Forestry contractors who replant clear-felled land need a tree planting head for a 24 t excavator. It sets two container seedlings at each placement, in soil that has already been ripped. Hand crews are scarce, and planting must go on over stumps, slash and slopes.

Each seedling is to be watered, fertilised beside its roots and firmed in. The driver works alone from the cab and refills by hand. Faults must be reachable in the forest without lifting gear. A stop must be possible from the cab and beside either planting position.

The maker builds forestry machines. It has cutting, forming, welding, machining and painting shops, and regular suppliers of castings, forgings, mouldings, heat treatment, hydraulics and electronics.

| Item | Target or limit |
|---|---|
| Volume | 20 a year |
| Seedling spacing | 3.0 m; 2.5 m after a workshop change |
| Seedlings aboard | at least 350 |
| Seedling | plug up to 40 mm across, shoot up to 400 mm |
| Planting depth | at least 150 mm |
| Soil resistance | up to 1.4 MPa |
| Fertiliser | at least 40 g a seedling, 150 to 250 mm from the stem, in holes at least 100 mm deep; stock for 4,000 seedlings |
| Time on the ground | at most 7 s |
| Dipper tilt; cross slope | ±40°; ±20° |
| Row direction | any |
| Clearance midway between seedlings | at least 850 mm |
| Mass, empty | at most 2,800 kg |
| Width; depth | at most 5.6 m; 1.5 m |
| Exposed control electronics, motors, sensors | IP67 |
| Dipper | 80 mm pin, 320 mm gap; 70 mm linkage pin 326 mm away |
| Carrier supply | oil 170 bar, 200 L/min; 24 V, 50 A, CAN; water 4 bar |

# The design

**What holds the head down**

I start with the soil, because it decides how the head hangs. A planting tool that passes a 40 mm plug will be about 73 mm across. With its opening blades it shows the soil some 5,000 mm², so 1.4 MPa asks for 7 kN. A fertiliser spike with a 56 mm shoe asks for 2,460 mm² × 1.4 MPa = 3.4 kN.

A rigid mount would let the dipper push. But on a 20° cross slope, one of two soles 3 m apart would stand 3,000 × sin 20° = 1.03 m off the ground. So the head hangs from two crossed passive pins, with ±45° fore and aft and ±25° sideways, and only its weight presses. Of the 2,470 kg, roughly 200 kg is boom end and adapter, which the excavator carries. That leaves about 11 kN a side, or a mean of 10.5 kN on the slope, where the two sides share it unevenly. The lighter side must still hold the tube's 7 kN; its share must be worked out from the centre of gravity before release.

One tube and two spikes together would need 13.9 kN. Even a head at the 2,800 kg limit gives only 13.7 kN a side. The spikes therefore start when the tube has stopped.

The link is welded S355 with 45 mm pins of 42CrMo4 in greased bronze bushes. Bronze linings under disc springs damp the swing. Two cheeks 137 mm apart take the roll moment. The worst case is a head on its roll stop with one tube pushing at full pressure: 13.6 kN × 1.5 m = 20.4 kN m. That is 149 kN in a cheek, plus 11 kN of weight. Beside the bush and grease way 1,270 mm² remain, so the mean stress is 126 MPa. The stop heels work harder: 412 kN over two faces of 29 × 25 mm is 284 MPa. The roll pin takes the same 412 kN across the gaps between forks and lug. With bearing centres about 40 mm apart, 206 kN × 40 mm = 8.2 kN m puts 920 MPa into the 45 mm pin, and 42CrMo4 of that size yields at about 650. It could break and drop the head, so a thicker pin with lug and bushes to match, or heels set farther out, must be worked out. The cheeks and forks are line-bored after welding.

A bought vane rotator turns the head. It is specified for 120 kN of load, not for the 20.4 kN m above, which its supplier must confirm or a stronger one replace it. The two units are the same assembly turned half round, apart from a pilot valve on the right one, so ±90° covers every row direction. A half turn would swing the water inlet into the hoses behind the rotator. With 850 kg at 1.75 m on each side the inertia is 5,200 kg m², and 2,200 N m reaches 30°/s in 1.2 s. A 190 bar cross-port relief limits the braking torque to 2.8 kN m, which lets the head run on about 15°.

**An arch over the stumps**

A straight beam at flange height would catch stumps, so the beam arches to 977 mm at the middle. It is a box of two 12 mm webs and folded 10 mm chords. At its end it is 306 mm high, and the webs alone have a section modulus of 375 cm³. A loaded unit, 8.3 kN at 0.87 m from the weakest section, gives 19 MPa. Thinner plate would carry this, but the weight is useful. Eight M20 bolts hold each flange, and the top ones see about 7 kN. A 250 mm spacer on each side makes the difference between 2.5 and 3.0 m.

**196 seedlings in each guard**

A single ring of cells is the simplest magazine. But 175 cells at 57 mm pitch need a ring 3.2 m across, and I have 1.5 m. I use four square boxes of 7 × 7 cells on a carousel, which makes 196 a unit. Their corners turn on a 605 mm radius, and the octagonal guard is 1,360 mm across its flats.

A flap for every cell of the active box would mean 98 actuators in the head. Two crossed stainless plates do it with two linear axes a unit: one uncovers a row, the other one cell of that row. The seedlings of a full box and the plate under them weigh about 9 kg, so friction is some 25 N against 500 N. The price is a 6.7 s return after every seventh seedling, made while the excavator moves on.

The carousel weighs about 103 kg loaded. If all of it rubbed at the rim it would need about 120 N m. The orbital motor gives 170 N m through 18 and 72 teeth. A spring-applied pin locks each station. Its play at 62 mm radius, 0.15 mm in the wheel and 0.1 mm in its guide, becomes about ±1.1 mm at the farthest cell.

The plug falls through a steep funnel into a 45.1 mm drop pipe. The gates and gears sit in a tub under the carousel. A fixed tub would leave only its hatches for access, so it tips 50° on two hinges. A self-locking hand-cranked jack lifts it with an estimated 4.7 kN of its 10 kN. Two clamps and a safety catch hold it shut.

**Into the soil and out again**

A dibble followed by a separate drop tube needs a second positioning move, and loose soil can fall back in between. I let the tube make its own hole with a closed beak. The fixed half is a hardened 42CrMo4 spade, renewed by two bolts, and the hinged half is a lid of wear steel. The spade's bore is 61 mm, wider than the tube's 50.3 mm, so a plug cannot wedge at the step.

A 32 mm cylinder gives 804 mm² × 12 MPa = 9.6 kN over 300 mm. The spade's tip starts 120 mm above the sole's underside and ends 180 mm below it. The tube still overlaps the drop pipe by 30 mm there. The cylinder stands 95 mm off the tube's axis, so two 220 mm nylon pads on steel rails take 912 N m. Each pad end carries 3.1 kN on an 8 mm deep flank, with a peak near 7 MPa. The beak's cylinder gives 4 kN on a 42 mm arm, 170 N m. Over a lid of 8,400 mm² centred 150 mm from its hinge that is 0.14 MPa, a tenth of the brief's figure. The soil's demand on it must be measured and the cylinder and arm enlarged to match, with the pins set higher, which takes room on the carriage. The beak's pins stay above the sole's underside, the lowest by only about 2 mm at full stroke, so loose soil can still reach it.

The foot then presses inward at 40° from upright with 3 kN, set by a reducing valve.

The spikes stand 215 mm each side of the tube. Each has 4 kN and reaches 135 mm deep. A hose moving with the spike would flex at every plant, so the spike slides over a fixed dose pipe, with 1.75 mm of room all round and 15 mm of overlap at full stroke.

One central hopper would have to feed hoses across 1.5 m. At a 37° fall that takes 1.1 m of height and puts its outlets among the manifold and vessels. So each spike has its own stainless hopper, about 64 L to the rim, of which I count on 55 L. One turn of the dosing screw moves 30 cm³, about 23 g when three-quarters full at 1 kg/L.

**Making twenty a year**

At this volume patterns and dies have little to spread over. Structure and covers are mostly laser-cut, folded and welded plate with straight bends; the spacers are sawn from hollow section. Pins, hubs and sleeves are turned, and plastic guides are cut from stock. The soles are wear steel. Rotator, cylinders, motors, linear axes, valves, accumulators and filters are bought.

Oil passes the rotator's swivel, manifold and filters to a valve bank in each unit. Lines into the tub lie in loops beside its hinges. One unit's moving parts draw at most 2 × 7.8 + 4 × 1.25 + 0.4 = 21 A. Two units, with 2 A for logic and 1.5 A for the stop and dump valves, make 45.5 A of the 50 A; the safety relays' coils have yet to be added. A two-channel loop joins the cab and a button on each frame. When it opens, contactors cut the power to everything that moves, the rotator's lines shut and the accumulators empty.

The beam gets its hydraulics first. Each column takes water valves, tube, foot, spikes, sole, dose pipes and controls, then the tub with drive, gates, deck, carousel, guard and boxes. Units go onto their spacers, then hoppers, rotator, link and adapter. The dose pipes must come off before a sole is changed.

**Check against the brief**

- Volume: met in method; every made piece suits batches for 20 heads.
- Spacing: 3.0 m met. Removing the spacers gives 2.5 m, but the hopper joints then need longer bolts, and the hose runs are to be tested.
- Seedlings aboard: met, 392.
- Seedling: the path is 45 mm at its narrowest. The beak stays open until the sole has risen 450 mm, over a 400 mm shoot. Free fall of leafy plants is to be tested.
- Planting depth: the tip reaches 180 mm, but the closed lid slants up from it. The plug gets that deep only if the beak opens fully, so this waits for the larger beak cylinder.
- Soil: 9.6 kN against 7, and 4 against 3.4, before wall friction; to be tested. The beak's opening force falls short. At the full 170 bar a tube gives 13.6 kN and can lift its side, so its valve section must be reduced to what the lighter side can hold.
- Fertiliser: 46 g at 215 mm, in holes 135 mm deep, with stock for about 4,800 seedlings. Position and depth are met; dose and stock are to be tested with real granules.
- Time on the ground: 5.4 s of moves plus 0.6 s of fall, 6.0 s; to be tested.
- Tilt, slope and row direction: met one at a time, ±45°, ±25° and ±90°, but not together. With the beam turned fore and aft the slope adds to the tilt, 40 + 20 = 60°, so the upper joint must swing ±65° to keep its 5° short of the stop, which may take a longer link. With all three combined the water inlet comes close under the adapter; that room and the hoses' slack are to be tested.
- Midway clearance: met, 977 mm; it falls to 594 mm under the beam's ends and 520 mm under their flanges.
- Mass: met, 2,470 kg, to be confirmed on the scales.
- Size: met, 5.01 × 1.38 m over bolt heads and hoses.
- IP67: specified for module, motors and sensors; to be tested as installed.
- Dipper and supply: pins and gap met; current open until the relay coils are counted; oil and water flow to be tested.
- Watering and firming: a nozzle and a foot on each unit; results to be tested.
- Service and stops: the crank replaces lifting gear for the magazine, and all three stop positions are provided; the stop's response is to be tested. Refilling by hand needs a step, as the box tops stand 2.1 m above the ground. Each head must come with a stable one, with gripping treads and a handrail, carried on the excavator.

Two wear points remain. The fore-and-aft brake has 2.2 mm of spring travel and no adjuster, and the carousel gears run open in grease. The life of both, linings and gritty gears, must be worked out before release.

The model that follows still has the 45 mm roll pin, the ±45° joint, the small beak cylinder and the tubes at up to 170 bar, and no step. All five must be put right before its release.

design.py (build123d, millimetres) builds the pieces and their assembly, and ends with product, the parts list, where each made piece names the folder of its shop programs. Its other words: bodies: what moves as one, the first standing still; joins: how the copies of a body hold; joints: a tree, each at 0 in the pose drawn; stops: copies that meet at the end of a range; loops: pins that close a linkage; couples: gears, screws, belts and cables; cables: drawn only; order: each copy with the way it comes from, and how far; show: about six seconds of the product at work; stands: false if it is held, hung or bolted down; mounted: what a wall, door or bench holds; part_of: the larger machine; digs: goes into the ground; carries: the load of its use; yearly: how many are made in a year; spec: the ratings, loads, sizes and flows of such a product; drives: what moves each axis; tools: tool points with their payload. Part 1 of 6:

FILE: design.py
"""Twin tree planting head for a 24 t excavator: two planting units under a beam, a rotator and a double link."""

from functools import cache
from math import atan, cos, degrees, hypot, radians, sin, sqrt, tan

from build123d import *


# ---------------------------------------------------------------- sizes
EDGE_BREAK = 0.5  # of laser-cut edges: ground on the open flat plates, brushed off the other blanks before they are folded or welded

# Suspension and beam, from the rotator's axis and the ground.
BOOM_PIN, BOOM_PIN_D, BOOM_GAP = (200, 2370), 80, 320  # dipper end of the 24 t class
STAY_PIN, STAY_PIN_D = (10, 2635), 70
BOOM_HALF, BOOM_FRONT, BOOM_BACK, BOOM_TOP = 134, 90, 310, 2975
PITCH_Z, ROLL_Z, LINK_PIN_D, LINK_BUSH_D, PIN_PLAY = 2218, 1975, 45, 55, 0.08
PITCH_RANGE, ROLL_RANGE, ROTATOR_RANGE = 45, 25, 90
LINK_T, EAR_T, INNER_EAR, OUTER_EAR, YOKE_DROP = 25, 20, 37, 80, 108
CHEEK_AT, CHEEK_HALF, BUSH_LENGTH, NIPPLE_D = INNER_EAR + EAR_T + 1.5, 64, 20, 6
LUG_HALF, LUG_R, HEEL_DROP, FORK_PLAY, ROLL_PEG_AT = 40, 55, 70, 2, 75
ROLL_SPRINGS, ROLL_SPRING_FITTED, TAKE_UP, CAP_T = 3, 6, 4, 16  # 21.6 kN; the nut can take up 4 mm of wear
PITCH_HEAD, ROLL_HEAD = (62, 22, 25), (75, 12, 30)  # diameter, height, and the flat that lies against a welded stop
JIG_D = 5.5  # two holes in each lug hold it for boring
BRAKE_D, LINING_T, PRESSURE_T = 200, 8, 10
LINK_HUB_D, LINK_HUB_HALF, PEG_D, PEG_AT = 71.5, INNER_EAR - 0.5, 16, 116
ROOF_Z, ROOF_SLOPE, ROOF_T, ADAPTER_FRONT = 2442, 28, 20, -110
TOWER_TOP, TOWER_HALF, TOWER_PLATE_T, ROTATOR_BOLTS_R = 1560, 112, 25, 127
BEAM_HALF, BEAM_END, WEB_T, CHORD_T, CHORD_INSET = 140, 1030, 12, 10, 8
ARCH_Z, KNEE, SHOULDER, NECK_Z = 979, (825, 594), (880, 900), 1338
FLANGE_T, FLANGE_Z, FLANGE_SIZE, SPACER, SPACER_SECTION = 20, 748, (400, 455), 250, (250, 250, 10)
WAY_D, GROMMET_D, LANE_Y, LANE_Z, STOP_LANE_Z = 160, 18, 18, 1500, 1525  # ways for hoses and cables
WEEP_D, WEEP_X = 16, 990  # rain runs out of the beam's ends, the spacers and the carousels' posts
FLANGE_HOLES = [(y, z) for y in (-172, 172) for z in (-187.5, -62.5, 62.5, 187.5)]
POST_X, POST_HALF, ARM_BOLT_X, ARM_BOLT_Z, ARM_Z = 487, 250, 530, (1052, 1190), (1020, 1222)
SHELF_Z, FILTER_X, FILTER_Y, FILTER_Z, FILTER_COVER_TOP = 1105, 123, -195, 1245, 1331
MANIFOLD_Y, MANIFOLD_HALF, MANIFOLD_Z, BRACKET_Y = -270, 42, (1575, 1850), -235
RELIEF_Z, DRAIN_Y, VESSEL_SIDE_PORT, MANIFOLD_DEEP = 1700, -15, 156, 35
SPOT_D, SPOT_DEPTH = 28, 1  # spot face of an ISO 9974-1 port M22 x 1.5
OIL_Z, VESSEL_PORT_Z, WATER_Z, MANIFOLD_BOLTS = 1645, 1744, 1800, [(-28, 1600), (28, 1830)]
VESSEL_X, VESSEL_Y, VESSEL_Z, VESSEL_D, VESSEL_H = 230, 135, 1320, 205, 360
BAND_Z = {-1: (1395, 1557), 1: (1445, 1607)}
SERVICE_X, SERVICE_Z, SERVICE_SIZE, SERVICE_WALL, SERVICE_HALF = 400, 1547, (120, 160), 5, 180
SERVICE_SCREWS = [(x, z) for x in (-44, 44) for z in (-64, 64)]
TAP_Z, TAP_FEED_X, TAP_STUD = -15, -38, 20  # from the middle of the service box; the tap is fed through its floor

# Planting unit, from its tube's axis and the sole; x points outboard.
TUBE_X = 1500
COLUMN_HALF, COLUMN_T, COLUMN_IN, COLUMN_OUT, COLUMN_TOP = 110, 10, -180, 162, 1048
INSIDE = COLUMN_HALF - COLUMN_T
SOLE_T, SOLE_BOLTS = 8, [(-155, 132), (134, 132)]
BOX_FLOOR, BOX_TOP, BOX_HALF, BOX_END, BOX_SCREWS = 647, 974, 162, 498, [(192, 675), (192, 940)]
FRAME_HALF, FRAME_KNEE, FRAME_TOP, FRAME_T, FRAME_IN, FRAME_OUT = 240, 1120, 1327, 6, -227, 495
EYE, CLAMP_X, HINGE_X, STOP_BUTTON, FLAG_PIN = (713, 1262), (-110, 573), (-65, 531), (428, 1196), (385, 1259)
FLAG_GAP, FLAG_T, FLAG_PLAY, FLAG_OPEN, FLAG_SLOT, FLAG_NOSE = 14, 4, 0.4, 10, (23, 46), 10  # the slot's ends lie so far outboard of the pin
HINGE_PIN, TUB_OPEN, BAIL_PIN, BAIL_BAR_Z, BAIL_OPEN = (28, -32), 50, (32, -112), -25, 45  # from the frame's upper edge
JACK_X, JACK_FOOT, JACK_HEAD, JACK_PIN_D, JACK_EYES, JACK_SLEEVE = 517, (-80, 1195), (90, 1529), 16, (42, 24), (22, 44)
TYPE_PLATE, BEAM_PLATE, SIDE_BOLT, SLOPE_BOLTS = (23, 122, 1216, 1312), (190, 284, 1160, 1232), (129, 586), [(-22, 175), (-22, 215)]
EAR_HOLES, LATCH_AT = {28: (-90, 921), 12: (-143, 921)}, (-435, 1572)
CLAMP_BOLTS, HINGE_BOLTS = [(-52, -48), (52, -48)], [(0, -152), (0, -100)]
TUB_BOLTS = {side: [(x + across, FRAME_TOP + z) for x in places for across, z in bolts] for side, places, bolts in ((-1, HINGE_X, HINGE_BOLTS), (1, CLAMP_X, CLAMP_BOLTS))}
PILOT_AT, PILOT_BOLTS, PILOT_PORT_Z, PILOT_OUTLETS = (-305, -170, 1301), [(55, -42), (55, 42)], 55, (-10, 24)
WATER_PORT, WASH_PORT, NOZZLE = (-105, 610), (80, 790), (-60, 135)
VALVE_STUD, HOSE_ELBOW, NOZZLE_TAIL = 30, (55, 32), (25, 55)
# Tube slide and beak
TUBE_D, TUBE_WALL, TUBE_Z, TUBE_STROKE = 60.3, 5, (265, 830), 300
PIPE_D, PIPE_WALL, PIPE_FOOT, MOUTH_SCREWS_R = 48.3, 1.6, 500, 54  # 45 mm seedling path
RAIL_SIZE, RAIL_Z, PAD_Z, PAD_LENGTH, PAD_SCREWS = (30, 15), (200, 790), 646, 220, (-85, -50, 50, 85)
CARRIAGE_Z, CARRIAGE_T, CARRIAGE_HALF, TIE_Z, TUBE_RAM_X, BRIDGE_T = 540, 15, 55, 740, -95, 20
PAD_HALF, SHIM_T, SHIMS, LEDGE_SIZE = 30, 1, 2, (10, 15)
BEAK_HINGE, BEAK_ARM, BEAK_TIP, BEAK_OPEN, CLEVIS_Z = (54, 322), (96, 311), 120, 30, 462  # all pins stay above the soil at full stroke
BEAK_PIN_D, PIVOT_BUSH_D, JAW_T = 12, 14, 6
SPADE_D, SPADE_WALL, SPADE_TOP, SPADE_BOLT_Z, SPADE_MITRE, SPADE_LAND, COLLAR_H = 73, 6, 345, 325, 60, 3, 10
# Compaction foot: distances along its axis, from the cylinder's pin.
FOOT_PIN, FOOT_SLOPE, FOOT_STROKE, FOOT_PAD_Z = (527, 436), 50, 150, 30
RAM_SIZE, RAM_WALL, RAM_START, RAM_BOLT, BULKHEADS, GUIDE_SCREW_Y = 60, 4, 110, 462, (300, 410), 52
SHOE_BOLTS, NOSE_EDGE, SHOE_EDGE = [(276, 36), (384, 36)], 72, 60
GUIDE_SIZE, GUIDE_STOP_T = (100, 140, 20), 8
# Side spikes
SPIKE_Y, SPIKE_RAM_Y, SPIKE_STROKE, SPIKE_D, SPIKE_WALL, SPIKE_Z = 215, 165, 160, 33.7, 2.6, (25, 285)
SPIKE_POINT, SPIKE_OUTLET, SPIKE_SHELF_T, SPIKE_WEB_T = 35, 18, 15, 6
SPIKE_SHOE_D, SPIKE_SHOE_BORE, SPIKE_SHOE_H, SPIKE_SOCKET = 56, 34, 48, 12
SLIDER_Z, SLIDER_Y, SPIKE_BRACKET_Z, SPIKE_RAIL_Z, SPIKE_SCREWS = 215, 123, 558, (70, 554), (65, 200)
SHIELD_HALF, SHIELD_LEAN, SHIELD_T = 114, 1 / 13, 4
# The spike slides over a fixed dose pipe, which still reaches 15 mm into it at full stroke
DOSE_D, DOSE_WALL, DOSE_R, DOSE_Z, DOSE_LEG, DOSE_BEND, DOSE_TURN = 25, 1.5, 50, (110, 322), 70, 53, 46
HOLDER_Z, HOLDER_T, HOLDER_HALF, HOLDER_BOLT_Z, CUFF_LENGTH, DOSE_HOSE_D = 290, 4, 25, (182, 222), 35, 34
# Valve bank and module
BANK_X, BANK_TOP, BANK_BOLTS = 300, 870, [(x, y) for x in (282, 325) for y in (-128, 128)]
MODULE_X, MODULE_Z, MODULE_SIZE, MODULE_SCREWS = 410, 810, (260, 140, 50), [(-140, 0), (140, 0)]
LID_SCREWS = [(x, y) for x in (-122, 122) for y in (-62, 62)]
BOARD_SIZE, BOARD_T, BOARD_Z, BOARD_HOLES = (220, 110), 1.6, 10, [(x, y) for x in (-104, -36, 36, 104) for y in (-36, 36)]
SOCKETS, SOCKET_Z, SOCKET_H, PLUG_LENGTH = [-90 + 36 * k for k in range(6)], 16, 4, 26
BOX_WAY_Y, BOX_WAYS, SWITCH_WAY = 124, (700, MODULE_Z + SOCKETS[1], MODULE_Z + SOCKETS[2], 913, 945), (MODULE_X + SOCKET_Z, -75)
HEIGHT_SENSOR, HEIGHT_SENSOR_D, HEIGHT_SENSOR_H = (470, -136), 22, 45

# Magazine, from the carousel's axis; u and v run along the rows of the active box.
MAGAZINE_X, GATE_ANGLE = 320, 135
GUARD_R, GUARD_T, GUARD_Z, RIM = 680, 3, (1671, 2075), 50
GUARD_SCREW_Z, SEAM_SCREWS, SIGHT_HOLE_Z = 1686, [(-252, 1715), (-252, 2016)], 1732
TUB_R, TUB_T, TUB_TOP, TUB_IN, TUB_OUT = 665, 4, 1700, -507, 368
TUB_SIDE_Z, TUB_OUT_Z, TUB_IN_Z = 1502, 1504, 1553
HATCH_AT, HATCH_T, HATCH_SCREWS = (-20, 515), 2, [(190 * k - 285, row) for k in range(4) for row in (-92, 92)]
TUB_SLOTS = {-1: 1610, 1: 1566}
FUNNEL_WAY_D, DRIVE_WAY = 300, [(-70, -190, 50), (150, -190, 40), (200, -110, 40), (285, -110, 50), (285, 160, 50), (-70, 160, 50)]  # in the tub's floor
CELL_D, CELL_WALL = 50, 2.4  # pipe that leaves the 45 mm seedling path
CELLS, CELL_PITCH, BOX_AT, BOX_SIZE, BOX_Z, BOX_H, BOX_PLATE = 7, 57, 222, 414, 2095, 402, 4
DECK_Z, DECK_T, DISC_Z, DISC_T, DISC_R, ROLLER_AT = 1690, 5, 1695, 5, 618, 638.5
WINDOW_HALF, WINDOW_R, RAMP_ANGLE, RAMP_LAND = 197.5, 15, 20, 0.2
SHELF_TOP, SHELF_T, SHELF_BOLT_R, FUNNEL_Z, FUNNEL_HALF = 1590, 6, 632, (1110, 1660), (24, 196)
GATE_T, GATE_STROKE, GATE_RAIL_AT, GATE_RAIL_T = 4, CELLS * CELL_PITCH, (12, 432), 10
GATE_RAIL_MID, GATE_RAIL_HOLES, GATE_SCREWS = 26, (-380, -80, 132, 432), [(-45, -15), (-45, 15)]
DECK_POSTS = [(520, 250), (250, 520), (520, -250), (-250, 520), (-520, -250), (-250, -520)]
GATE_DRIVE_SCREWS = [(u, v) for u in (-470, -40) for v in (-36, 36)]
GEAR_MODULE, WHEEL_TEETH, PINION_TEETH, BACKLASH, GEAR_Z, GEAR_T = 2.5, 72, 18, 0.15, 1441, 36
MOTOR_AT = GEAR_MODULE * (WHEEL_TEETH + PINION_TEETH) / 2
HOUSING_Z, HOUSING_H, HOUSING_SCREWS_R, GEAR_PLATE_SCREWS_R, MOTOR_SCREWS_R = 1490, 112, 51, 33, 22.5
INDEX_R, INDEX_STROKE, CROSS_PIN_Z, CROSS_PIN_D, SEAL_SEAT = 62, 20, 1730, 10, 8
STATION_GAP, STATION_LENGTH = 1, 50  # from the switch's face to the index wheel
STATION_REACH = HOUSING_Z - GEAR_Z - GEAR_T - STATION_GAP
LOOP_X, LOOP_Z = 130, FRAME_TOP + HINGE_PIN[1]  # the service loops of the lines into the tub

# Hopper, from its own middle plane; doser, along its screw from the low end plate.
HOPPER_Y, HOPPER_HALF, HOPPER_T, HOPPER_TOP = 492, 162, 3, 1572
HOPPER_IN, HOPPER_NECK, HOPPER_OUT, HOPPER_STEP = -675, -409, -233, (1335, 1167)
LID_X, LID_RIM, CATCH_AT, LID_HINGE_AT, LID_OPEN, CATCH_OPEN = -542, 28, 82, 95, 100, 25
LID_AXIS, CATCH_AXIS = (-178, 1546), (178, 1470)
DOSER_AT, DOSER_SLOPE, DOSER_LENGTH, TROUGH_R = (-245, 719), 25, 400, 32
DOSER_TOP, COLLAR_T, HOPPER_MOUTH, HOPPER_SHOULDER, WING_BOLT_X = 93.5, 20, 122, 222, 10
DOSER_SCREWS, GUARD_SCREW_H = [(y, z) for y in (-43, 43) for z in (-43, 43)], 62
CORE_D, CORE_WALL, AUGER_WIRE, AUGER_PITCH, AUGER_TURNS = 45, 2, 8, 24, 17  # about 23 g a turn
AUGER_R, JOURNAL_D = (CORE_D + AUGER_WIRE + 0.1) / 2, 16

S355, S235, WEAR, STAINLESS = "structural steel S355", "mild steel S235", "wear steel 450 HB", "stainless steel 304"
ALLOY, BRONZE, ACETAL, NYLON, ALUMINIUM = "alloy steel 42CrMo4", "phosphor bronze", "acetal (POM)", "PA6", "aluminium 6061-T6"
OLIVE, GREY, LIGHT, DARK, BLACK = "#6c6b2a paint", "#686868 paint", "#b2b2b2 paint", "#484848 paint", "#282828 paint"
YELLOW, RED, ZINC, BRIGHT = "#d1bf2a paint", "#a82c26 paint", "zinc steel", "stainless steel"
PITCH_OF = {3: 0.5, 4: 0.7, 5: 0.8, 6: 1, 8: 1.25, 10: 1.5, 12: 1.75, 16: 2, 20: 2.5, 22: 1.5, 24: 1.5}
UP, DOWN, RIGHT, LEFT, BACK, FRONT = (Vector(v) for v in [(0, 0, 1), (0, 0, -1), (1, 0, 0), (-1, 0, 0), (0, 1, 0), (0, -1, 0)])
SIDES = (-1, 1)

# ---------------------------------------------------------------- features
PIECES = {}


def made(name, material, finish, **more):
    """Lists the piece that the function below models as one that the shop makes."""
    def listed(function):
        PIECES[name] = {"folder": name.lower().replace(" ", "_"), "material": material, "finish": finish, **more}
        return cache(function)
    return listed


def bought(name, sold_as, finish, grams, *threads, **more):
    """Lists the piece that the function below models as bought."""
    def listed(function):
        PIECES[name] = {"bought": sold_as, "finish": finish, "grams": grams, "material": "steel", "threads": list(threads), **more}
        return cache(function)
    return listed


def thread(d, start, way, length, male=True, pitch=None):
    return {"male": male, "d": d, "pitch": pitch or PITCH_OF[d], "from": list(start), "to": list(Vector(start) + way * length)}


def polar(r, angle):
    return r * cos(radians(angle)), r * sin(radians(angle))


def circle_of(r, count, start=0):
    return [polar(r, start + k * 360 / count) for k in range(count)]


def mirrored(*half):
    """The corners of an outline that is symmetric about its y axis, from those of its right half."""
    return [*half, *((-c[0], *c[1:]) for c in reversed(half) if c[0])]


def contour(points, radii):
    """A closed wire through the points, each corner rounded by its radius."""
    corners = []
    for k, (p, r) in enumerate(zip(points, radii)):
        a, b = (points[k - 1] - p).normalized(), (points[(k + 1) % len(points)] - p).normalized()
        half = radians(a.get_angle(b)) / 2
        corners.append((p + a * (r / tan(half)), p + (a + b).normalized() * (r / sin(half) - r), p + b * (r / tan(half))) if r else (p,))
    edges = []
    for corner, following in zip(corners, corners[1:] + corners[:1]):
        if len(corner) == 3:
            edges.append(Edge.make_three_point_arc(*corner))
        if (following[0] - corner[-1]).length > 1e-6:
            edges.append(Edge.make_line(corner[-1], following[0]))
    return Wire(edges)


def outline(*corners):
    """A sketch face from corners (x, y) or (x, y, radius)."""
    face = Face(contour([Vector(c[:2]) for c in corners], [c[2] if len(c) > 2 else 0 for c in corners]))
    return face if face.normal_at().Z > 0 else -face


def window(x0, x1, y0, y1, r=0):
    return outline((x0, y0, r), (x1, y0, r), (x1, y1, r), (x0, y1, r))


def holes(d, *centres):
    """Round holes in the open sketch."""
    add([Face(Wire.make_circle(d / 2, Plane((x, y, 0)))) for x, y in centres], mode=Mode.SUBTRACT)


def boss(d, start, way, length, mode=Mode.ADD):
    add(Solid.make_cylinder(d / 2, length, Plane(start, z_dir=way)), mode=mode)


def drill(d, start, way, length):
    boss(d, start, way, length, Mode.SUBTRACT)


def tap(d, start, way, length):
    """A blind thread, with three pitches of drilled hole under it."""
    drill(d, start, way, length)
    drill(round(d - PITCH_OF[d] + 0.01, 1), start, way, length + 3 * PITCH_OF[d])


def port(start, way, length=16):
    """An ISO 9974-1 port M22 x 1.5: the stud's seal ring bears on its spot face."""
    drill(SPOT_D, start, way, SPOT_DEPTH)
    tap(22, Vector(start) + way * SPOT_DEPTH, way, length)


def grease_way(start, way, length):
    drill(NIPPLE_D, start, way, 8)
    drill(NIPPLE_D - 1, start, way, length)


def countersink(d, start, way):
    """The seat of an ISO 10642 head."""
    add(Solid.make_cone(1.12 * d, d / 2, 0.62 * d, Plane(start, z_dir=way)), mode=Mode.SUBTRACT)


def hexagon(flats, start, way, length):
    extrude(Plane(start, z_dir=way) * outline(*circle_of(flats / sqrt(3), 6)), length)


def break_edges(plate):
    """Chamfers both sides of a flat plate's outline and windows."""
    faces = plate.faces().sort_by(Axis.Z)
    chamfer([edge for face in (faces[0], faces[-1]) for wire in face.wires() if len(wire.edges()) > 1 for edge in wire.edges()], EDGE_BREAK)


def block(x0, x1, y0, y1, z0, z1, r=0, mode=Mode.ADD):
    extrude(Pos(0, 0, z0) * window(*sorted((x0, x1)), *sorted((y0, y1)), r), z1 - z0, mode=mode)


def turned(*corners, mode=Mode.ADD):
    """A revolve about z through corners (radius, z)."""
    revolve(Plane.XZ * outline(*corners), Axis.Z, mode=mode)


def rod_along(d, radius, *points, mode=Mode.ADD):
    """Round bar swept through the points, bent at each by the radius."""
    points, edges, start = [Vector(p) for p in points], [], Vector(points[0])
    for before, p, after in zip(points, points[1:], points[2:]):
        a, b = (before - p).normalized(), (after - p).normalized()
        half = radians(a.get_angle(b)) / 2
        into, out = p + a * (radius / tan(half)), p + b * (radius / tan(half))
        edges += [Edge.make_line(start, into), Edge.make_three_point_arc(into, p + (a + b).normalized() * (radius / sin(half) - radius), out)]
        start = out
    section = Face(Wire.make_circle(d / 2, Plane(points[0], z_dir=points[1] - points[0])))
    add(Solid.sweep(section, Wire([*edges, Edge.make_line(start, points[-1])])), mode=mode)


def folded(t, radius, toward, *panels):
    """Sheet metal from flat panels of corners (x, y, z) or (x, y, z, radius). The metal lies on the first panel's side `toward`.
    Each further panel is bent up from the first earlier one with which it shares an edge; other shared edges stay open seams."""
    def normal(panel):
        points = [Vector(c[:3]) for c in panel]
        return sum((p.cross(q) for p, q in zip(points, points[1:] + points[:1])), Vector()).normalized()

    def edges(panel):
        return [(Vector(p[:3]), Vector(q[:3])) for p, q in zip(panel, panel[1:] + panel[:1])]

    def shared(one, other):
        return next(((i, j) for i, (a, b) in enumerate(edges(one)) for j, (c, d) in enumerate(edges(other)) if (a - d).length + (b - c).length < 1e-3), None)

    panels = [list(p) for p in panels]
    if normal(panels[0]).dot(toward) < 0:
        panels[0].reverse()
    insets, bends = [[0] * len(p) for p in panels], []
    for k, panel in enumerate(panels[1:], 1):
        parent = next(n for n in range(k) if shared(panels[n], panel) or shared(panels[n], panel[::-1]))
        if not shared(panels[parent], panel):
            panel.reverse()
        for n in range(k):
            if pair := shared(panels[n], panel):
                insets[n][pair[0]] = insets[k][pair[1]] = 0.4
        i, j = shared(panels[parent], panel)
        a, b = edges(panels[parent])[i]
        along, up = (b - a).normalized(), normal(panels[parent])
        out, onward = along.cross(up), along.cross(normal(panel))
        reach = radius + t if onward.dot(up) > 0 else -radius
        insets[parent][i] = insets[k][j] = back = abs(reach) * tan(radians(out.get_angle(onward)) / 2)
        bends.append((parent, i, k, j, a - out * back, along, up, reach, out.cross(onward), out.get_angle(onward)))
    solids, trimmed = [], []
    for panel, inset in zip(panels, insets):
        up, lines, points = normal(panel), edges(panel), []
        for k, (p, q) in enumerate(lines):
            a, b = up.cross(p - lines[k - 1][0]).normalized(), up.cross(q - p).normalized()
            c = a.dot(b)
            points.append(p + (a * (inset[k - 1] - c * inset[k]) + b * (inset[k] - c * inset[k - 1])) / (1 - c * c))
        trimmed.append(points + points[:1])
        solids.append(Solid.extrude(Face(contour(points, [c[3] if len(c) > 3 else 0 for c in panel])), up * t))
    for parent, i, k, j, start, along, up, reach, about, angle in bends:
        ends = sorted((p - start).dot(along) for p in trimmed[parent][i:i + 2] + trimmed[k][j:j + 2])
        a, b = start + along * ends[1], start + along * ends[2]
        solids.append(Solid.revolve(Face(Wire.make_polygon([a, b, b + up * t, a + up * t])), angle, Axis(start + up * reach, about)))
    add(solids[0].fuse(*solids[1:]).clean())


def profile(t, radius, toward, width, *path):
    """A strip of the given width along z, bent at each corner of a path (x, y)."""
    folded(t, radius, toward, *([(*a, 0), (*b, 0), (*b, width), (*a, width)] for a, b in zip(path, path[1:])))


def gear(teeth):
    """The face of a 20 degree involute gear, with a tooth on +x."""
    pitch_r = GEAR_MODULE * teeth / 2
    base_r, tip_r, root_r = pitch_r * cos(radians(20)), pitch_r + GEAR_MODULE, pitch_r - 1.25 * GEAR_MODULE
    def involute(r):
        roll = sqrt(max(r / base_r, 1) ** 2 - 1)
        return degrees(roll - atan(roll))
    def point(r, tooth, side):
        return polar(r, tooth * 360 / teeth + side * (90 / teeth - degrees(BACKLASH / 2 / pitch_r) + involute(pitch_r) - involute(r)))
    radii, edges = [root_r + (tip_r - root_r) * k / 5 for k in range(6)], []
    for k in range(teeth):
        edges += [Edge.make_spline([Vector(point(r, k, -1)) for r in radii]), Edge.make_three_point_arc(point(tip_r, k, -1), point(tip_r, k, 0), point(tip_r, k, 1)),
                  Edge.make_spline([Vector(point(r, k, 1)) for r in radii[::-1]]), Edge.make_line(point(root_r, k, 1), point(root_r, k + 1, -1))]
    return Face(Wire(edges))


def aim(at, way, x=None):
    """The place whose z axis points that way."""
    return Plane(at, x_dir=x, z_dir=way).location


def facing_front(y, x=0, z=0):
    """The place of a plate sketched in (x, z), which lies in front of y."""
    return aim((x, y, z), FRONT, RIGHT)


def facing_right(x, y=0, z=0):
    """The place of a plate sketched in (y, z), which lies right of x."""
    return aim((x, y, z), RIGHT, BACK)


def beyond(side, at, t):
    """The lower coordinate of a plate that lies on that side, from `at` outward."""
    return at if side > 0 else -at - t


# ---------------------------------------------------------------- boom end, adapter, link and rotator
@made("Boom side", S355, LIGHT)
def make_boom_side():
    with BuildPart() as part:
        with BuildSketch():
            add(outline(*mirrored((75, -75, 74), (75, 50), (110, 90), (110, BOOM_TOP - BOOM_PIN[1]))))
            holes(130.2, (0, 0))
        extrude(amount=12)
    return part.part


@made("Boom face", S355, LIGHT)
def make_boom_face():
    with BuildPart() as part:
        with BuildSketch():
            add(window(12 - BOOM_HALF, BOOM_HALF - 12, BOOM_PIN[1] + 95, BOOM_TOP))
        extrude(amount=12)
    return part.part


@made("Boom cap", S355, LIGHT)
def make_boom_cap():
    with BuildPart() as part:
        with BuildSketch():
            add(window(-BOOM_HALF, BOOM_HALF, BOOM_FRONT, BOOM_BACK, 4))
        extrude(amount=10)
    return part.part


@made("Boom boss", S355, LIGHT)
def make_boom_boss():
    half, bore = BOOM_GAP / 2 - 1, BOOM_PIN_D / 2
    with BuildPart() as part:
        turned((bore + 1, -half), (61, -half), (65, 4 - half), (65, half - 4), (61, half), (bore + 1, half), (bore, half - 1), (bore, 1 - half))
    return part.part


@made("Stay lug", S355, LIGHT)
def make_stay_lug():
    with BuildPart() as part:
        with BuildSketch():
            add(outline((-82, -82, 81), (190, -82, 20), (190, 82, 20), (-82, 82, 81)))
            holes(STAY_PIN_D, (0, 0))
            holes(JIG_D, (110, -50), (110, 50))
        extrude(amount=25)
    return part.part


@made("Stay ring", S355, LIGHT)
def make_stay_ring():
    with BuildPart() as part:
        with BuildSketch():
            Circle(68)
            holes(STAY_PIN_D, (0, 0))
        extrude(amount=20)
    return part.part


@made("Stay eye", S355, GREY)
def make_stay_eye():
    with BuildPart() as part:
        with BuildSketch():
            add(outline(*mirrored((85, -92, 70), (75, 55, 40), (0, 135, 30))))
            holes(STAY_PIN_D, (0, 0))
            holes(JIG_D, (0, -70), (0, 90))
        extrude(amount=25)
    return part.part


def headed_pin(d, length, head_d, head_h):
    """A pin under a head at z = 0, with a lead-in; its play comes off the shank."""
    r = (d - PIN_PLAY) / 2
    turned((0, -length), (r - 1, -length), (r, 3 - length), (r, 0), (head_d / 2, 0), (head_d / 2, head_h - 1), (head_d / 2 - 1, head_h), (0, head_h))


@made("Stay pin", ALLOY, ZINC)
def make_stay_pin():
    with BuildPart() as part:
        headed_pin(STAY_PIN_D, 442, 85, 30)
        drill(13, (0, -40, -420), BACK, 80)
    return part.part


@made("Boom pin", ALLOY, ZINC)
def make_boom_pin():
    with BuildPart() as part:
        headed_pin(BOOM_PIN_D, 508, 108, 9)
        drill(17, (0, -45, -482), BACK, 90)
    return part.part


@made("Pin collar", S355, GREY)
def make_pin_collar():
    bore = (BOOM_PIN_D + 0.5) / 2
    with BuildPart() as part:
        turned((bore + 1, 0), (48, 0), (48, 64), (47, 65), (bore + 1, 65), (bore, 64), (bore, 1))
        drill(17, (0, -50, 47), BACK, 100)
    return part.part


BOLT_TUBE = (21.3, 2, 60)  # diameter, wall, length


@made("Bolt tube", S235, ZINC)
def make_bolt_tube():
    d, wall, length = BOLT_TUBE
    with BuildPart() as part:
        with BuildSketch():
            Circle(d / 2)
            holes(d - 2 * wall, (0, 0))
        extrude(amount=length)
    return part.part


@made("Adapter cheek", S355, GREY)
def make_adapter_cheek():
    y, z = BOOM_PIN
    with BuildPart() as part:
        with BuildSketch():
            add(outline((ADAPTER_FRONT + 12, 2280), (y + 75, z - 75, 70), (y + 75, z + 75, 70), (120, z + 75, 100), (ADAPTER_FRONT + 12, 2410)))
            holes(BOOM_PIN_D, BOOM_PIN)
            holes(JIG_D, (y - 200, z - 40), (y - 90, z))
        extrude(amount=25)
    return part.part


@made("Adapter stay", S355, LIGHT)
def make_adapter_stay():
    y, z = STAY_PIN
    with BuildPart() as part:
        with BuildSketch():
            add(outline((-135, 2420), (80, 2420), (y + 65, z + 65, 55), (y - 60, z + 65, 60), (-135, 2470)))
            holes(STAY_PIN_D, STAY_PIN)
            holes(JIG_D, (y - 70, z - 160), (y + 10, z - 90))
        extrude(amount=25)
    return part.part


@made("Adapter roof", S355, "#8b8b8b paint")
def make_adapter_roof():
    reach = (BOOM_GAP / 2 - 12.5 - ROOF_T * sin(radians(ROOF_SLOPE))) / cos(radians(ROOF_SLOPE))
    with BuildPart() as part:
        with BuildSketch():
            add(outline((0, -140), (208, -140), (208, ADAPTER_FRONT - 2), (reach, ADAPTER_FRONT - 2), (reach, 80), (0, 80)))
        extrude(amount=ROOF_T)
    return part.part


@made("Buffer plate", S355, LIGHT)
def make_buffer_plate():
    with BuildPart() as part:
        with BuildSketch():
            add(outline((125, 2275, 8), (208, 2275, 8), (208, 2425), (185, 2448), (161, 2425), (161, 2335), (125, 2335)))
            add(window(165, 195, 2292, 2316, 6), mode=Mode.SUBTRACT)
        extrude(amount=12)
    return part.part


EAR_DROP, EAR_BEVEL = 65, (3, 15)


def ear(x):
    """An ear of the upper pin. Its slanted lower edges stop the link's yoke at both ends of the swing."""
    top = ROOF_Z - (x + EAR_T - 12.5) * tan(radians(ROOF_SLOPE)) - PITCH_Z
    stop = [Vector(along, -YOKE_DROP).rotate(Axis.Z, PITCH_RANGE) for along in (40, 75)]
    with BuildSketch() as sketch:
        add(outline((45, -EAR_DROP, 40), *((p.X, p.Y) for p in stop), (stop[1].X, 60, 30), (80, top), (-135, top), (-135, 0),
                    *((-p.X, p.Y) for p in stop[::-1]), (-45, -EAR_DROP, 40)))
        holes(LINK_PIN_D, (0, 0))
        holes(JIG_D, (-70, 90), (50, 90))
    return sketch.sketch


@made("Inner ear", S355, GREY)
def make_inner_ear():
    """The bevels of its lower edge ride up the disc spring's cone as the adapter comes down."""
    depth, angle = EAR_BEVEL
    with BuildPart() as part:
        extrude(ear(INNER_EAR), EAR_T)
        for face, inward in ((0, 1), (EAR_T, -1)):
            wedge = outline((-EAR_DROP, face), (-EAR_DROP, face + inward * depth), (depth / tan(radians(angle)) - EAR_DROP, face))
            extrude(Plane.YZ * wedge, 150, both=True, mode=Mode.SUBTRACT)
    return part.part


@made("Outer ear", S355, GREY)
def make_outer_ear():
    with BuildPart() as part:
        extrude(ear(OUTER_EAR), EAR_T)
    return part.part


@made("Ear tie", S355, LIGHT)
def make_ear_tie():
    with BuildPart() as part:
        with BuildSketch():
            Rectangle(2 * (INNER_EAR + EAR_T), 34)
        extrude(amount=12)
    return part.part


@made("Link eye", S355, DARK)
def make_link_eye():
    with BuildPart() as part:
        with BuildSketch():
            add(outline(*mirrored((CHEEK_HALF, -YOKE_DROP), (100, -40, 60), (100, 100, 99))))
            holes(LINK_HUB_D + 0.2, (0, 0))
        extrude(amount=LINK_T)
    return part.part


@made("Link hub", S355, DARK)
def make_link_hub():
    """The pilot of the brake's discs and springs; it clears the pin."""
    bore, r, half = LINK_PIN_D / 2 + 1, LINK_HUB_D / 2, LINK_HUB_HALF
    with BuildPart() as part:
        turned((bore, -half), (r - 1, -half), (r, 1 - half), (r, half - 1), (r - 1, half), (bore, half))
    return part.part


@made("Link cheek", S355, DARK)
def make_link_cheek():
    with BuildPart() as part:
        with BuildSketch():
            add(outline(*mirrored((CHEEK_HALF, -YOKE_DROP), (CHEEK_HALF, CHEEK_HALF, 50))))
            holes(LINK_BUSH_D, (0, 0))
            holes(JIG_D, (-35, -70), (35, -70))
        extrude(amount=BUSH_LENGTH)
        grease_way((-CHEEK_HALF, 0, BUSH_LENGTH / 2), RIGHT, CHEEK_HALF - LINK_PIN_D / 2)
    return part.part


ROLL_STACK = LUG_HALF + LINING_T + PRESSURE_T
FORK_AT = {-1: ROLL_STACK, 1: ROLL_STACK + FORK_PLAY}  # the play takes up the weldment's tolerance


@made("Link yoke", S355, DARK)
def make_link_yoke():
    with BuildPart() as part:
        with BuildSketch():
            RectangleRounded(190, 2 * (FORK_AT[1] + LINK_T), 5)
        extrude(amount=LINK_T)
    return part.part


@made("Link fork", S355, DARK)
def make_link_fork():
    """Its slanted heels land flat on the rotator's neck at both ends of the swing."""
    heel = [Vector(along, -HEEL_DROP).rotate(Axis.Z, ROLL_RANGE) for along in (35, 64)]
    with BuildPart() as part:
        with BuildSketch():
            add(outline(*mirrored((25, -60, 30), *((p.X, p.Y) for p in heel), (heel[1].X, 25, 60), (78, 65, 60), (90, PITCH_Z - YOKE_DROP - LINK_T - ROLL_Z))))
            holes(LINK_BUSH_D, (0, 0))
            holes(JIG_D, (-50, 80), (50, 80))
        extrude(amount=LINK_T)
    return part.part


@made("Link bush", BRONZE, "bronze")
def make_link_bush():
    bore, seat, length = (LINK_PIN_D + 0.08) / 2, (LINK_BUSH_D + 0.08) / 2, BUSH_LENGTH  # the bore closes by the interference
    with BuildPart() as part:
        turned((bore + 0.5, 0), (seat - 0.5, 0), (seat, 1.5), (seat, length - 1.5), (seat - 0.5, length), (bore + 0.5, length), (bore, length - 0.5), (bore, 0.5))
        drill(NIPPLE_D - 1, (0, 0, length / 2), LEFT, LINK_BUSH_D)
    return part.part


@bought("Grease nipple", "grease nipple DIN 71412 A M6", ZINC, 3, thread(NIPPLE_D, (0, 0, 0), DOWN, 5.5))
def make_grease_nipple():
    with BuildPart() as part:
        boss(NIPPLE_D, (0, 0, 0), DOWN, 5.5)
        hexagon(7, (0, 0, 0), UP, 3)
        turned((0, 3), (2.4, 3), (2.4, 5.5), (3.25, 7), (2.2, 10), (0, 10))
    return part.part


@made("Friction disc", BRONZE, "bronze")
def make_friction_disc():
    with BuildPart() as part:
        with BuildSketch():
            Circle(BRAKE_D / 2)
            holes(84, (0, 0))  # clears the hub's weld
        extrude(amount=LINING_T)
    return part.part


def keyed_disc(d, bore, peg_at):
    """Its fork takes a welded peg, so that only the lining slips."""
    slot = PEG_D / 2 + 0.5
    with BuildSketch() as sketch:
        Circle(d / 2)
        add(window(0, peg_at + 12, -22, 22, 4))
        add(window(peg_at - 11, peg_at + 20, -slot, slot, 3), mode=Mode.SUBTRACT)
        holes(bore + 0.5, (0, 0))
    return sketch.sketch


@made("Pressure disc", S355, ZINC)
def make_pressure_disc():
    with BuildPart() as part:
        extrude(keyed_disc(BRAKE_D, LINK_HUB_D, PEG_AT), PRESSURE_T)
    return part.part


@made("Roll disc", S355, ZINC)
def make_roll_disc():
    with BuildPart() as part:
        extrude(keyed_disc(2 * LUG_R, LINK_PIN_D, ROLL_PEG_AT), PRESSURE_T)
    return part.part


@made("Torque peg", S355, GREY)
def make_torque_peg():
    with BuildPart() as part:
        with BuildSketch():
            Circle(PEG_D / 2)
        extrude(amount=16)
    return part.part


@made("Roll lining", BRONZE, "bronze")
def make_roll_lining():
    with BuildPart() as part:
        with BuildSketch():
            Circle(LUG_R - 1)
            holes(LINK_BUSH_D + 1, (0, 0))
        extrude(amount=LINING_T)
    return part.part


PITCH_SPRING_FITTED = INNER_EAR - LINK_T / 2 - LINING_T - PRESSURE_T  # 14 kN, and 2.2 mm of travel for wear


def disc_spring(outer, inner, t, height):
    """As fitted."""
    turned((outer / 2, 0), (outer / 2, t), (inner / 2 + 3, height), (inner / 2, height), (inner / 2, height - t), (outer / 2 - 3, 0))


@bought("Roll spring", "disc spring DIN 2093 A 90 x 46 x 5, free height 7", "blackened steel", 185, material="spring steel")
def make_roll_spring():
    with BuildPart() as part:
        disc_spring(90, 46, 5, ROLL_SPRING_FITTED)
    return part.part


@bought("Pitch spring", "disc spring DIN 2093 C 140 x 72 x 3.8, free height 8.7", "blackened steel", 340, material="spring steel")
def make_pitch_spring():
    with BuildPart() as part:
        disc_spring(140, 72, 3.8, PITCH_SPRING_FITTED)
    return part.part


def head_flat(d, height, flat):
    block(flat, d, -d, d, 0, height, mode=Mode.SUBTRACT)


@made("Pitch pin", ALLOY, ZINC)
def make_pitch_pin():
    length = 2 * (OUTER_EAR + EAR_T)
    with BuildPart() as part:
        headed_pin(LINK_PIN_D, length, *PITCH_HEAD[:2])
        head_flat(*PITCH_HEAD)
        tap(16, (0, 0, -length), UP, 33)
    return part.part


ROLL_SHOULDER = TAKE_UP + LINK_T + FORK_PLAY
ROLL_SHANK = ROLL_SHOULDER + 2 * ROLL_STACK + LINK_T + ROLL_SPRINGS * ROLL_SPRING_FITTED
ROLL_STUD, ROLL_STUD_D, THREAD_RELIEF = 44, 20, 5


@made("Roll pin", ALLOY, ZINC, threads=[thread(ROLL_STUD_D, (0, 0, -ROLL_SHANK - ROLL_STUD), UP, ROLL_STUD - THREAD_RELIEF)])
def make_roll_pin():
    """Its nut draws the shoulder against the rear disc, and so the whole brake against the front fork."""
    (head_d, head_h, _), end = ROLL_HEAD, -ROLL_SHANK - ROLL_STUD
    stud_r, r, wide = ROLL_STUD_D / 2, (LINK_PIN_D - PIN_PLAY) / 2, (LINK_BUSH_D - PIN_PLAY) / 2
    with BuildPart() as part:
        turned((0, end), (stud_r - 1.5, end), (stud_r, end + 1.5), (stud_r, -ROLL_SHANK), (r - 1, -ROLL_SHANK), (r, 3 - ROLL_SHANK), (r, -ROLL_SHOULDER),
               (wide - 0.5, -ROLL_SHOULDER), (wide, 1.5 - ROLL_SHOULDER), (wide, 0), (head_d / 2, 0), (head_d / 2, head_h - 1), (head_d / 2 - 1, head_h), (0, head_h))
        head_flat(*ROLL_HEAD)
    return part.part


@made("Spring cap", S355, ZINC)
def make_spring_cap():
    """The pin's shank sinks into its recess as the nut takes up wear."""
    bore, recess, deep = ROLL_STUD_D / 2 + 0.5, LINK_PIN_D / 2 + 0.25, TAKE_UP + 2
    with BuildPart() as part:
        turned((recess, 0), (31, 0), (31, CAP_T - 1), (30, CAP_T), (bore, CAP_T), (bore, deep), (recess, deep))
    return part.part


@made("Pin stop", S355, DARK)
def make_pin_stop():
    with BuildPart() as part:
        with BuildSketch():
            add(window(0.3, 18, -25, 25, 3))
        extrude(amount=15)
    return part.part


@made("Pin washer", S355, ZINC)
def make_pin_washer():
    with BuildPart() as part:
        with BuildSketch():
            Circle(31)
            holes(17, (0, 0))
        extrude(amount=12)
    return part.part


ROTATOR = "hydraulic vane motor (rotator) with swivel and 50 A slip ring, 120 kN, 2500 N m at 170 bar"
ROTATOR_Z = TOWER_TOP + TOWER_PLATE_T
STATOR_PORTS, STATOR_PORT_Z, ROTOR_PORTS = (-62, -24, 8, 36, 64), 1850, (-20, 20)  # the lines pass over the safety blocks
ROTOR_SIDE_PORT, STOP_VALVE_AT = (116, 30, 62), (50, 104, STATOR_PORT_Z + 30)
CROSS_RELIEF_AT = (-STOP_VALVE_AT[0], *STOP_VALVE_AT[1:])


@bought("Rotator stator", ROTATOR, DARK, 38000, *(thread(22, p, DOWN, 16, male=False) for p in (STOP_VALVE_AT, CROSS_RELIEF_AT)), thread(NIPPLE_D, (LUG_R, 0, ROLL_Z), LEFT, 8, male=False))
def make_rotator_stator():
    neck, reach = ROLL_Z - HEEL_DROP, FORK_AT[1] + LINK_T
    with BuildPart() as part:
        turned((60.1, 1670), (108, 1670), (108, 1780, 12), (85, 1800), (85, neck), (0, neck), (0, 1770.1), (75.1, 1770.1), (75.1, 1719.9), (60.1, 1719.9))
        block(-70, 70, -reach, reach, neck - 25, neck, 6)
        extrude(Plane.XZ * window(-LUG_R, LUG_R, neck - 60, ROLL_Z + LUG_R, LUG_R - 6), LUG_HALF, both=True)
        drill(LINK_BUSH_D, (0, -LUG_HALF, ROLL_Z), BACK, 2 * LUG_HALF)
        grease_way((LUG_R, 0, ROLL_Z), LEFT, LUG_R)  # into the room between the two bushes
        block(-82, 80, 60, 125, STATOR_PORT_Z - 30, STATOR_PORT_Z + 30, 6)  # port block
        for cavity in (STOP_VALVE_AT, CROSS_RELIEF_AT):
            tap(22, cavity, DOWN, 16)
    return part.part


@bought("Rotator rotor", ROTATOR, DARK, 24000)
def make_rotator_rotor():
    port_x, port_front, port_back = ROTOR_SIDE_PORT
    with BuildPart() as part:
        turned((0, ROTATOR_Z), (145, ROTATOR_Z), (145, ROTATOR_Z + 20), (100, ROTATOR_Z + 20), (100, 1669.9), (60, 1669.9), (60, 1720), (75, 1720), (75, 1770), (0, 1770))
        for x, y in circle_of(ROTATOR_BOLTS_R, 6):
            drill(17, (x, y, ROTATOR_Z), UP, 20)
        for side, x in zip(SIDES, ROTOR_PORTS):
            boss(32, (x, 0, OIL_Z), BACK, 125)
            block(side * 70, side * (port_x + 18), port_front, port_back, OIL_Z - 18, OIL_Z + 18, 3)  # pressure in front, tank behind
    return part.part


@bought("Supply coupling", "weld-on multi-coupling plate: G1 pressure, G1 1/4 return, two G3/8 rotator lines, 24 V 50 A plug with CAN and stop loop", ZINC, 4500)
def make_supply_coupling():
    with BuildPart() as part:
        block(-85, 85, 0, 70, 0, 25, 5)
        for x, d in zip(STATOR_PORTS, (34, 38, 22, 22, 22)):
            boss(d, (x, 42, -45), UP, 115)
    return part.part


# ---------------------------------------------------------------- beam, spacers and central hydraulics
WEB_INSIDE = BEAM_HALF - WEB_T
BEAM_SLOPE = (NECK_Z - SHOULDER[1]) / (SHOULDER[0] - TOWER_HALF)
LANES = [(-LANE_Y, LANE_Z), (LANE_Y, LANE_Z), (LANE_Y, STOP_LANE_Z)]


def beam_web_blank():
    with BuildPart() as part:
        with BuildSketch():
            add(outline(*mirrored((0, ARCH_Z, 20), (*KNEE, 40), (BEAM_END, KNEE[1]), (BEAM_END, SHOULDER[1]), (*SHOULDER, 30), (TOWER_HALF, NECK_Z, 30), (TOWER_HALF, TOWER_TOP))))
            add(window(-78, 78, 1385, 1520, 25), mode=Mode.SUBTRACT)
            holes(12, (-60, FILTER_Z), (60, FILTER_Z))
        extrude(amount=WEB_T)
    return part.part


@made("Beam web", S355, OLIVE)
def make_beam_web():
    with BuildPart() as part:
        add(beam_web_blank())
        break_edges(part)
    return part.part


@made("Top chord", S355, "#8e8e78 paint")
def make_top_chord():
    x, z = SHOULDER
    with BuildPart() as part:
        profile(CHORD_T, 25, FRONT, 2 * WEB_INSIDE, (BEAM_END, z - CHORD_INSET), (x - 2, z - CHORD_INSET), (TOWER_HALF - CHORD_INSET, NECK_Z - 5), (TOWER_HALF - CHORD_INSET, TOWER_TOP))
        for y, z in LANES:
            drill(GROMMET_D, (TOWER_HALF, z, WEB_INSIDE - y), LEFT, 2 * CHORD_T)
    return part.part


@made("Bottom chord", S355, OLIVE)
def make_bottom_chord():
    (x, z), end = KNEE, BEAM_END - 0.1
    with BuildPart() as part:
        profile(CHORD_T, 25, BACK, 2 * WEB_INSIDE, (end, z + CHORD_INSET), (x + 2, z + CHORD_INSET), (0, ARCH_Z + 9), (-x - 2, z + CHORD_INSET), (-end, z + CHORD_INSET))
        for side in SIDES:
            drill(WEEP_D, (side * WEEP_X, z + CHORD_INSET, WEB_INSIDE), BACK, CHORD_T)
    return part.part


def hollow_section(w, h, wall):
    """A cold-formed rectangular tube's section."""
    with BuildSketch() as sketch:
        RectangleRounded(w, h, 2 * wall)
        RectangleRounded(w - 2 * wall, h - 2 * wall, wall, mode=Mode.SUBTRACT)
    return sketch.sketch


def flange(hole_d):
    with BuildSketch() as sketch:
        RectangleRounded(*FLANGE_SIZE, 15)
        holes(hole_d, *FLANGE_HOLES)
        holes(WAY_D, (0, 0))
    return sketch.sketch


@made("Beam flange", S355, OLIVE)
def make_beam_flange():
    with BuildPart() as part:
        extrude(flange(22), FLANGE_T)
    return part.part


PIECES["Spacer flange"] = {**PIECES["Beam flange"], "finish": GREY}


@made("Tapped flange", S355, GREY)
def make_tapped_flange():
    with BuildPart() as part:
        extrude(flange(20), FLANGE_T)
    return part.part


@made("Spacer box", S355, GREY)
def make_spacer_box():
    (_, height, wall), length = SPACER_SECTION, SPACER - 2 * FLANGE_T
    with BuildPart() as part:
        extrude(hollow_section(*SPACER_SECTION), length)
        drill(WEEP_D, (0, -height / 2, length / 2), BACK, wall)
    return part.part


@made("Bolt sleeve", "steel C45", ZINC)
def make_bolt_sleeve():
    with BuildPart() as part:
        turned((10.5, 0), (19, 0), (20, 1), (20, 59), (19, 60), (10.5, 60))
    return part.part


@made("Tower plate", S355, OLIVE)
def make_tower_plate():
    with BuildPart() as part:
        with BuildSketch():
            add(outline(*mirrored((107, BRACKET_Y), (107, -150), (148, -45, 40), (148, 45, 40), (109, 148, 10))))
            holes(16, *circle_of(ROTATOR_BOLTS_R, 6))
            holes(100, (0, 0))
        extrude(amount=TOWER_PLATE_T)
    return part.part


@made("Hose bracket", S235, "#4c4b22 paint")
def make_hose_bracket():
    y, top = BRACKET_Y, 1860
    with BuildPart() as part:
        folded(8, 10, BACK, [(-107, y, ROTATOR_Z), (107, y, ROTATOR_Z), (107, y, top), (-107, y, top)],
               *([(x, y, ROTATOR_Z), (x, -155, ROTATOR_Z), (x, -155, 1925, 20), (x, -200, 1925, 20), (x, -205, top), (x, y, top)] for x in (-107, 107)))
        extrude(Plane.XZ.offset(-y) * window(-68, 68, 1622, 1805, 20), -8, mode=Mode.SUBTRACT)
        for x, z in MANIFOLD_BOLTS:
            drill(11, (x, y, z), BACK, 8)
    return part.part

@made("Hopper post", S235, OLIVE)
def make_hopper_post():
    z0, z1 = ARM_Z
    saddle, half = SHOULDER[1] + (SHOULDER[0] - POST_X) * BEAM_SLOPE + 0.5, BEAM_HALF + 0.1
    with BuildPart() as part:
        folded(8, 10, RIGHT, [(POST_X, *c) for c in mirrored((half, saddle), (half, z0), (POST_HALF, z0), (POST_HALF, z1))],
               *([(POST_X, y, z0), (POST_X + 80, y, z0, 10), (POST_X + 80, y, z1, 10), (POST_X, y, z1)] for y in (-POST_HALF, POST_HALF)))
        for z in ARM_BOLT_Z:
            drill(17, (ARM_BOLT_X + 6, -POST_HALF, z), BACK, 2 * POST_HALF)
    return part.part


ARM_BOLTS = [(x, z) for x in (ARM_BOLT_X + 6, ARM_BOLT_X + 6 + SPACER) for z in ARM_BOLT_Z]


@made("Hopper arm", S355, GREY)
def make_hopper_arm():
    with BuildPart() as part:
        with BuildSketch():
            add(window(505, 817, *ARM_Z, 6))
            add(window(565, 750, 1078, 1166, 6), mode=Mode.SUBTRACT)
            holes(17, *ARM_BOLTS, *((ARM_BOLT_X + 6 + SPACER / 2, z) for z in ARM_BOLT_Z))
        extrude(amount=10)
    return part.part


def filter_shelf_blank():
    with BuildPart() as part:
        with BuildSketch():
            add(outline(*mirrored((120, -445, 200), (348, -372, 15), (348, -BEAM_HALF))))
            holes(82, (-FILTER_X, FILTER_Y), (FILTER_X, FILTER_Y))
        extrude(amount=8)
    return part.part


@made("Filter shelf", S355, "#77755a paint")
def make_filter_shelf():
    with BuildPart() as part:
        add(filter_shelf_blank())
        break_edges(part)
    return part.part


@made("Cover tab", S355, OLIVE)
def make_cover_tab():
    with BuildPart() as part:
        with BuildSketch():
            add(outline(*mirrored((25, 0), (25, 50, 8))))
            holes(10, (0, 30))
        extrude(amount=12)
    return part.part


@made("Filter cover", S235, "#63613a paint")
def make_filter_cover():
    z = FILTER_COVER_TOP
    with BuildPart() as part:
        folded(3, 3, BACK, [(-181, -258, SHELF_Z + 2), (181, -258, SHELF_Z + 2), (181, -258, z), (-181, -258, z)], [(*c, z) for c in mirrored((181, -258), (181, -205), (150, -150))])
        block(-66, 66, -260, -182, z - 28, z + 1, mode=Mode.SUBTRACT)
        drill(11, (0, -258, SHELF_Z + 30), BACK, 3)
        for side in SIDES:
            drill(9, (side * FILTER_X, FILTER_Y, z), DOWN, 3)
            drill(7, (side * 41, -258, 1185), BACK, 3)
    return part.part


FILTER = "twin pressure filter, 250 L/min, 10 micron, with hose fittings"


@bought("Filter head", FILTER, ZINC, 14000, *(thread(8, (s * FILTER_X, FILTER_Y, FILTER_COVER_TOP - 3), DOWN, 20, male=False) for s in SIDES))
def make_filter_head():
    with BuildPart() as part:
        block(-170, 170, -245, -BEAM_HALF, 1190, 1298, 8)
        for side in SIDES:
            boss(24, (side * FILTER_X, FILTER_Y, 1290), UP, FILTER_COVER_TOP - 1293)
            tap(8, (side * FILTER_X, FILTER_Y, FILTER_COVER_TOP - 3), DOWN, 20)
            drill(13, (side * 60, -245, FILTER_Z), BACK, 105)
            hexagon(32, (side * 36, -210, 1298), UP, 30)
            boss(32, (side * 36, -210, 1328), UP, 58)
            hexagon(36, (side * 170, FILTER_Y, 1268), RIGHT * side, 45)
            boss(33, (side * 215, FILTER_Y, 1268), RIGHT * side, 55)
        boss(22, (232, FILTER_Y, 1268), UP, 46)  # tee for the right unit's pilot line
        boss(26, (232, FILTER_Y, 1303), RIGHT, 105)
    return part.part


@bought("Filter bowl", FILTER, "#7a2612 paint", 2600)
def make_filter_bowl():
    with BuildPart() as part:
        turned((0, -195), (37.5, -195, 12), (37.5, 0), (0, 0))
        hexagon(24, (0, 0, -195), DOWN, 16)
    return part.part


PORT_X, PORT_Y, PORT_TOP = MANIFOLD_HALF - SPOT_DEPTH, MANIFOLD_DEEP - SPOT_DEPTH, MANIFOLD_Z[1] - SPOT_DEPTH


@made("Manifold", ALUMINIUM, "aluminium")
def make_manifold():
    (z0, z1), deep = MANIFOLD_Z, MANIFOLD_DEEP
    with BuildPart() as part:
        block(-MANIFOLD_HALF, MANIFOLD_HALF, -deep, deep, z0, z1)
        drill(19, (0, 0, z1), DOWN, z1 - 1688)  # water gallery
        port((0, 0, z1), DOWN)
        port((0, -deep, RELIEF_Z), BACK)
        drill(14, (0, -deep, RELIEF_Z), BACK, deep)
        for z in (VESSEL_PORT_Z, WATER_Z):
            drill(16, (-MANIFOLD_HALF, 0, z), RIGHT, 2 * MANIFOLD_HALF)
        for side in SIDES:
            for z in (OIL_Z, VESSEL_PORT_Z, WATER_Z):
                port((side * MANIFOLD_HALF, 0, z), LEFT * side)
            drill(18, (side * MANIFOLD_HALF, 0, OIL_Z), LEFT * side, 28)  # oil gallery
            port((side * ROTOR_PORTS[1], deep, OIL_Z), FRONT)
            drill(14, (side * ROTOR_PORTS[1], deep, OIL_Z), FRONT, deep)
        port((0, DRAIN_Y, z0), UP, 17)
        drill(10, (0, DRAIN_Y, z0), UP, RELIEF_Z - z0)  # drains the water gallery
        for x, z in MANIFOLD_BOLTS:
            drill(11, (x, -deep, z), BACK, 2 * deep)
    return part.part


PORT, PORT_BORE = thread(22, (0, 0, 0), DOWN, 13), 14  # ISO 9974-2 stud M22 x 1.5, with a captive seal ring in its shoulder


def stud(flats=30, length=14, reach=13):
    """The stud, sealing shoulder and hexagon of a fitting that stands on z = 0."""
    boss(22, (0, 0, 0), DOWN, reach)
    boss(SPOT_D - 1, (0, 0, 0), UP, 2)
    hexagon(flats, (0, 0, 2), UP, length - 2)


def ferrule(d, start, way, length):
    hexagon(d - 2, start, way, 14)
    boss(d, Vector(start) + way * 14, way, length - 14)


@bought("Hose nipple", "hose fitting M22 x 1.5 with ED seal, 1 inch", ZINC, 260, PORT)
def make_hose_nipple():
    with BuildPart() as part:
        stud()
        boss(38, (0, 0, 14), UP, 40)
        drill(PORT_BORE, (0, 0, -13), UP, 67)
    return part.part


@bought("Oil elbow", "90 degree swivel hose fitting M22 x 1.5 with ED seal, 3/4 inch", ZINC, 420, PORT)
def make_oil_elbow():
    with BuildPart() as part:
        stud()
        rod_along(24, 40, (0, 0, 14), (0, 0, 88), (50, 0, 88))
        ferrule(32, (50, 0, 88), RIGHT, 52)
        rod_along(PORT_BORE, 40, (0, 0, -13), (0, 0, 88), (102, 0, 88), mode=Mode.SUBTRACT)
    return part.part


FEED_RISE, FEED_LEG = 30, 62


def on_feed(along):
    """A point of the feed elbow's slanted leg."""
    out, rise = polar(along, 45)
    return Vector(out, 0, FEED_RISE + rise)


@bought("Feed elbow", "45 degree swivel hose fitting M22 x 1.5 with ED seal, 3/4 inch", ZINC, 330, PORT)
def make_feed_elbow():
    corner, end = on_feed(0), on_feed(FEED_LEG)
    with BuildPart() as part:
        stud(27)
        rod_along(22, 30, (0, 0, 14), corner, end)
        ferrule(30, on_feed(FEED_LEG - 44), (end - corner).normalized(), 44)
        rod_along(PORT_BORE, 30, (0, 0, -13), corner, end, mode=Mode.SUBTRACT)
    return part.part


@bought("Stop valve", "solenoid cartridge valve 24 V 20 W, M22 x 1.5, shuts both rotator lines without current", BLACK, 450, PORT)
def make_stop_valve():
    with BuildPart() as part:
        stud(27, 10)
        boss(34, (0, 0, 10), UP, 42)
    return part.part


@bought("Cross relief", "two-way cross-port relief cartridge M22 x 1.5, 40 L/min, set to 190 bar", ZINC, 200, PORT)
def make_cross_relief():
    """Joins the rotator's two chambers on the motor's side of the stop valve, and so brakes the turning head or yields to a knock."""
    with BuildPart() as part:
        stud(27, 14)
        boss(22, (0, 0, 14), UP, 26)
    return part.part


TEE_X = (250, 320)


def vessel_valve(*drops):
    """An isolating valve whose pipe runs along z, with a hose branch toward +x at each distance."""
    stud(32, 22)
    boss(34, (0, 0, 22), UP, 30)
    hexagon(46, (0, 0, 52), UP, 95)
    boss(28, (0, 0, 147), UP, max(drops) - 133)
    for z in drops:
        boss(22, (0, 0, z), RIGHT, 50)
        ferrule(30, (50, 0, z), RIGHT, 52)


@bought("Vessel valve", "stainless isolating valve 3/4 inch with swivel elbow", BRIGHT, 1500, PORT, material="stainless steel")
def make_vessel_valve():
    with BuildPart() as part:
        vessel_valve(VESSEL_X - PORT_X)
    return part.part


@bought("Vessel valve tee", "stainless isolating valve 3/4 inch with swivel tee and elbow", BRIGHT, 1900, PORT, material="stainless steel")
def make_vessel_valve_tee():
    with BuildPart() as part:
        vessel_valve(*(x - PORT_X for x in TEE_X))
    return part.part
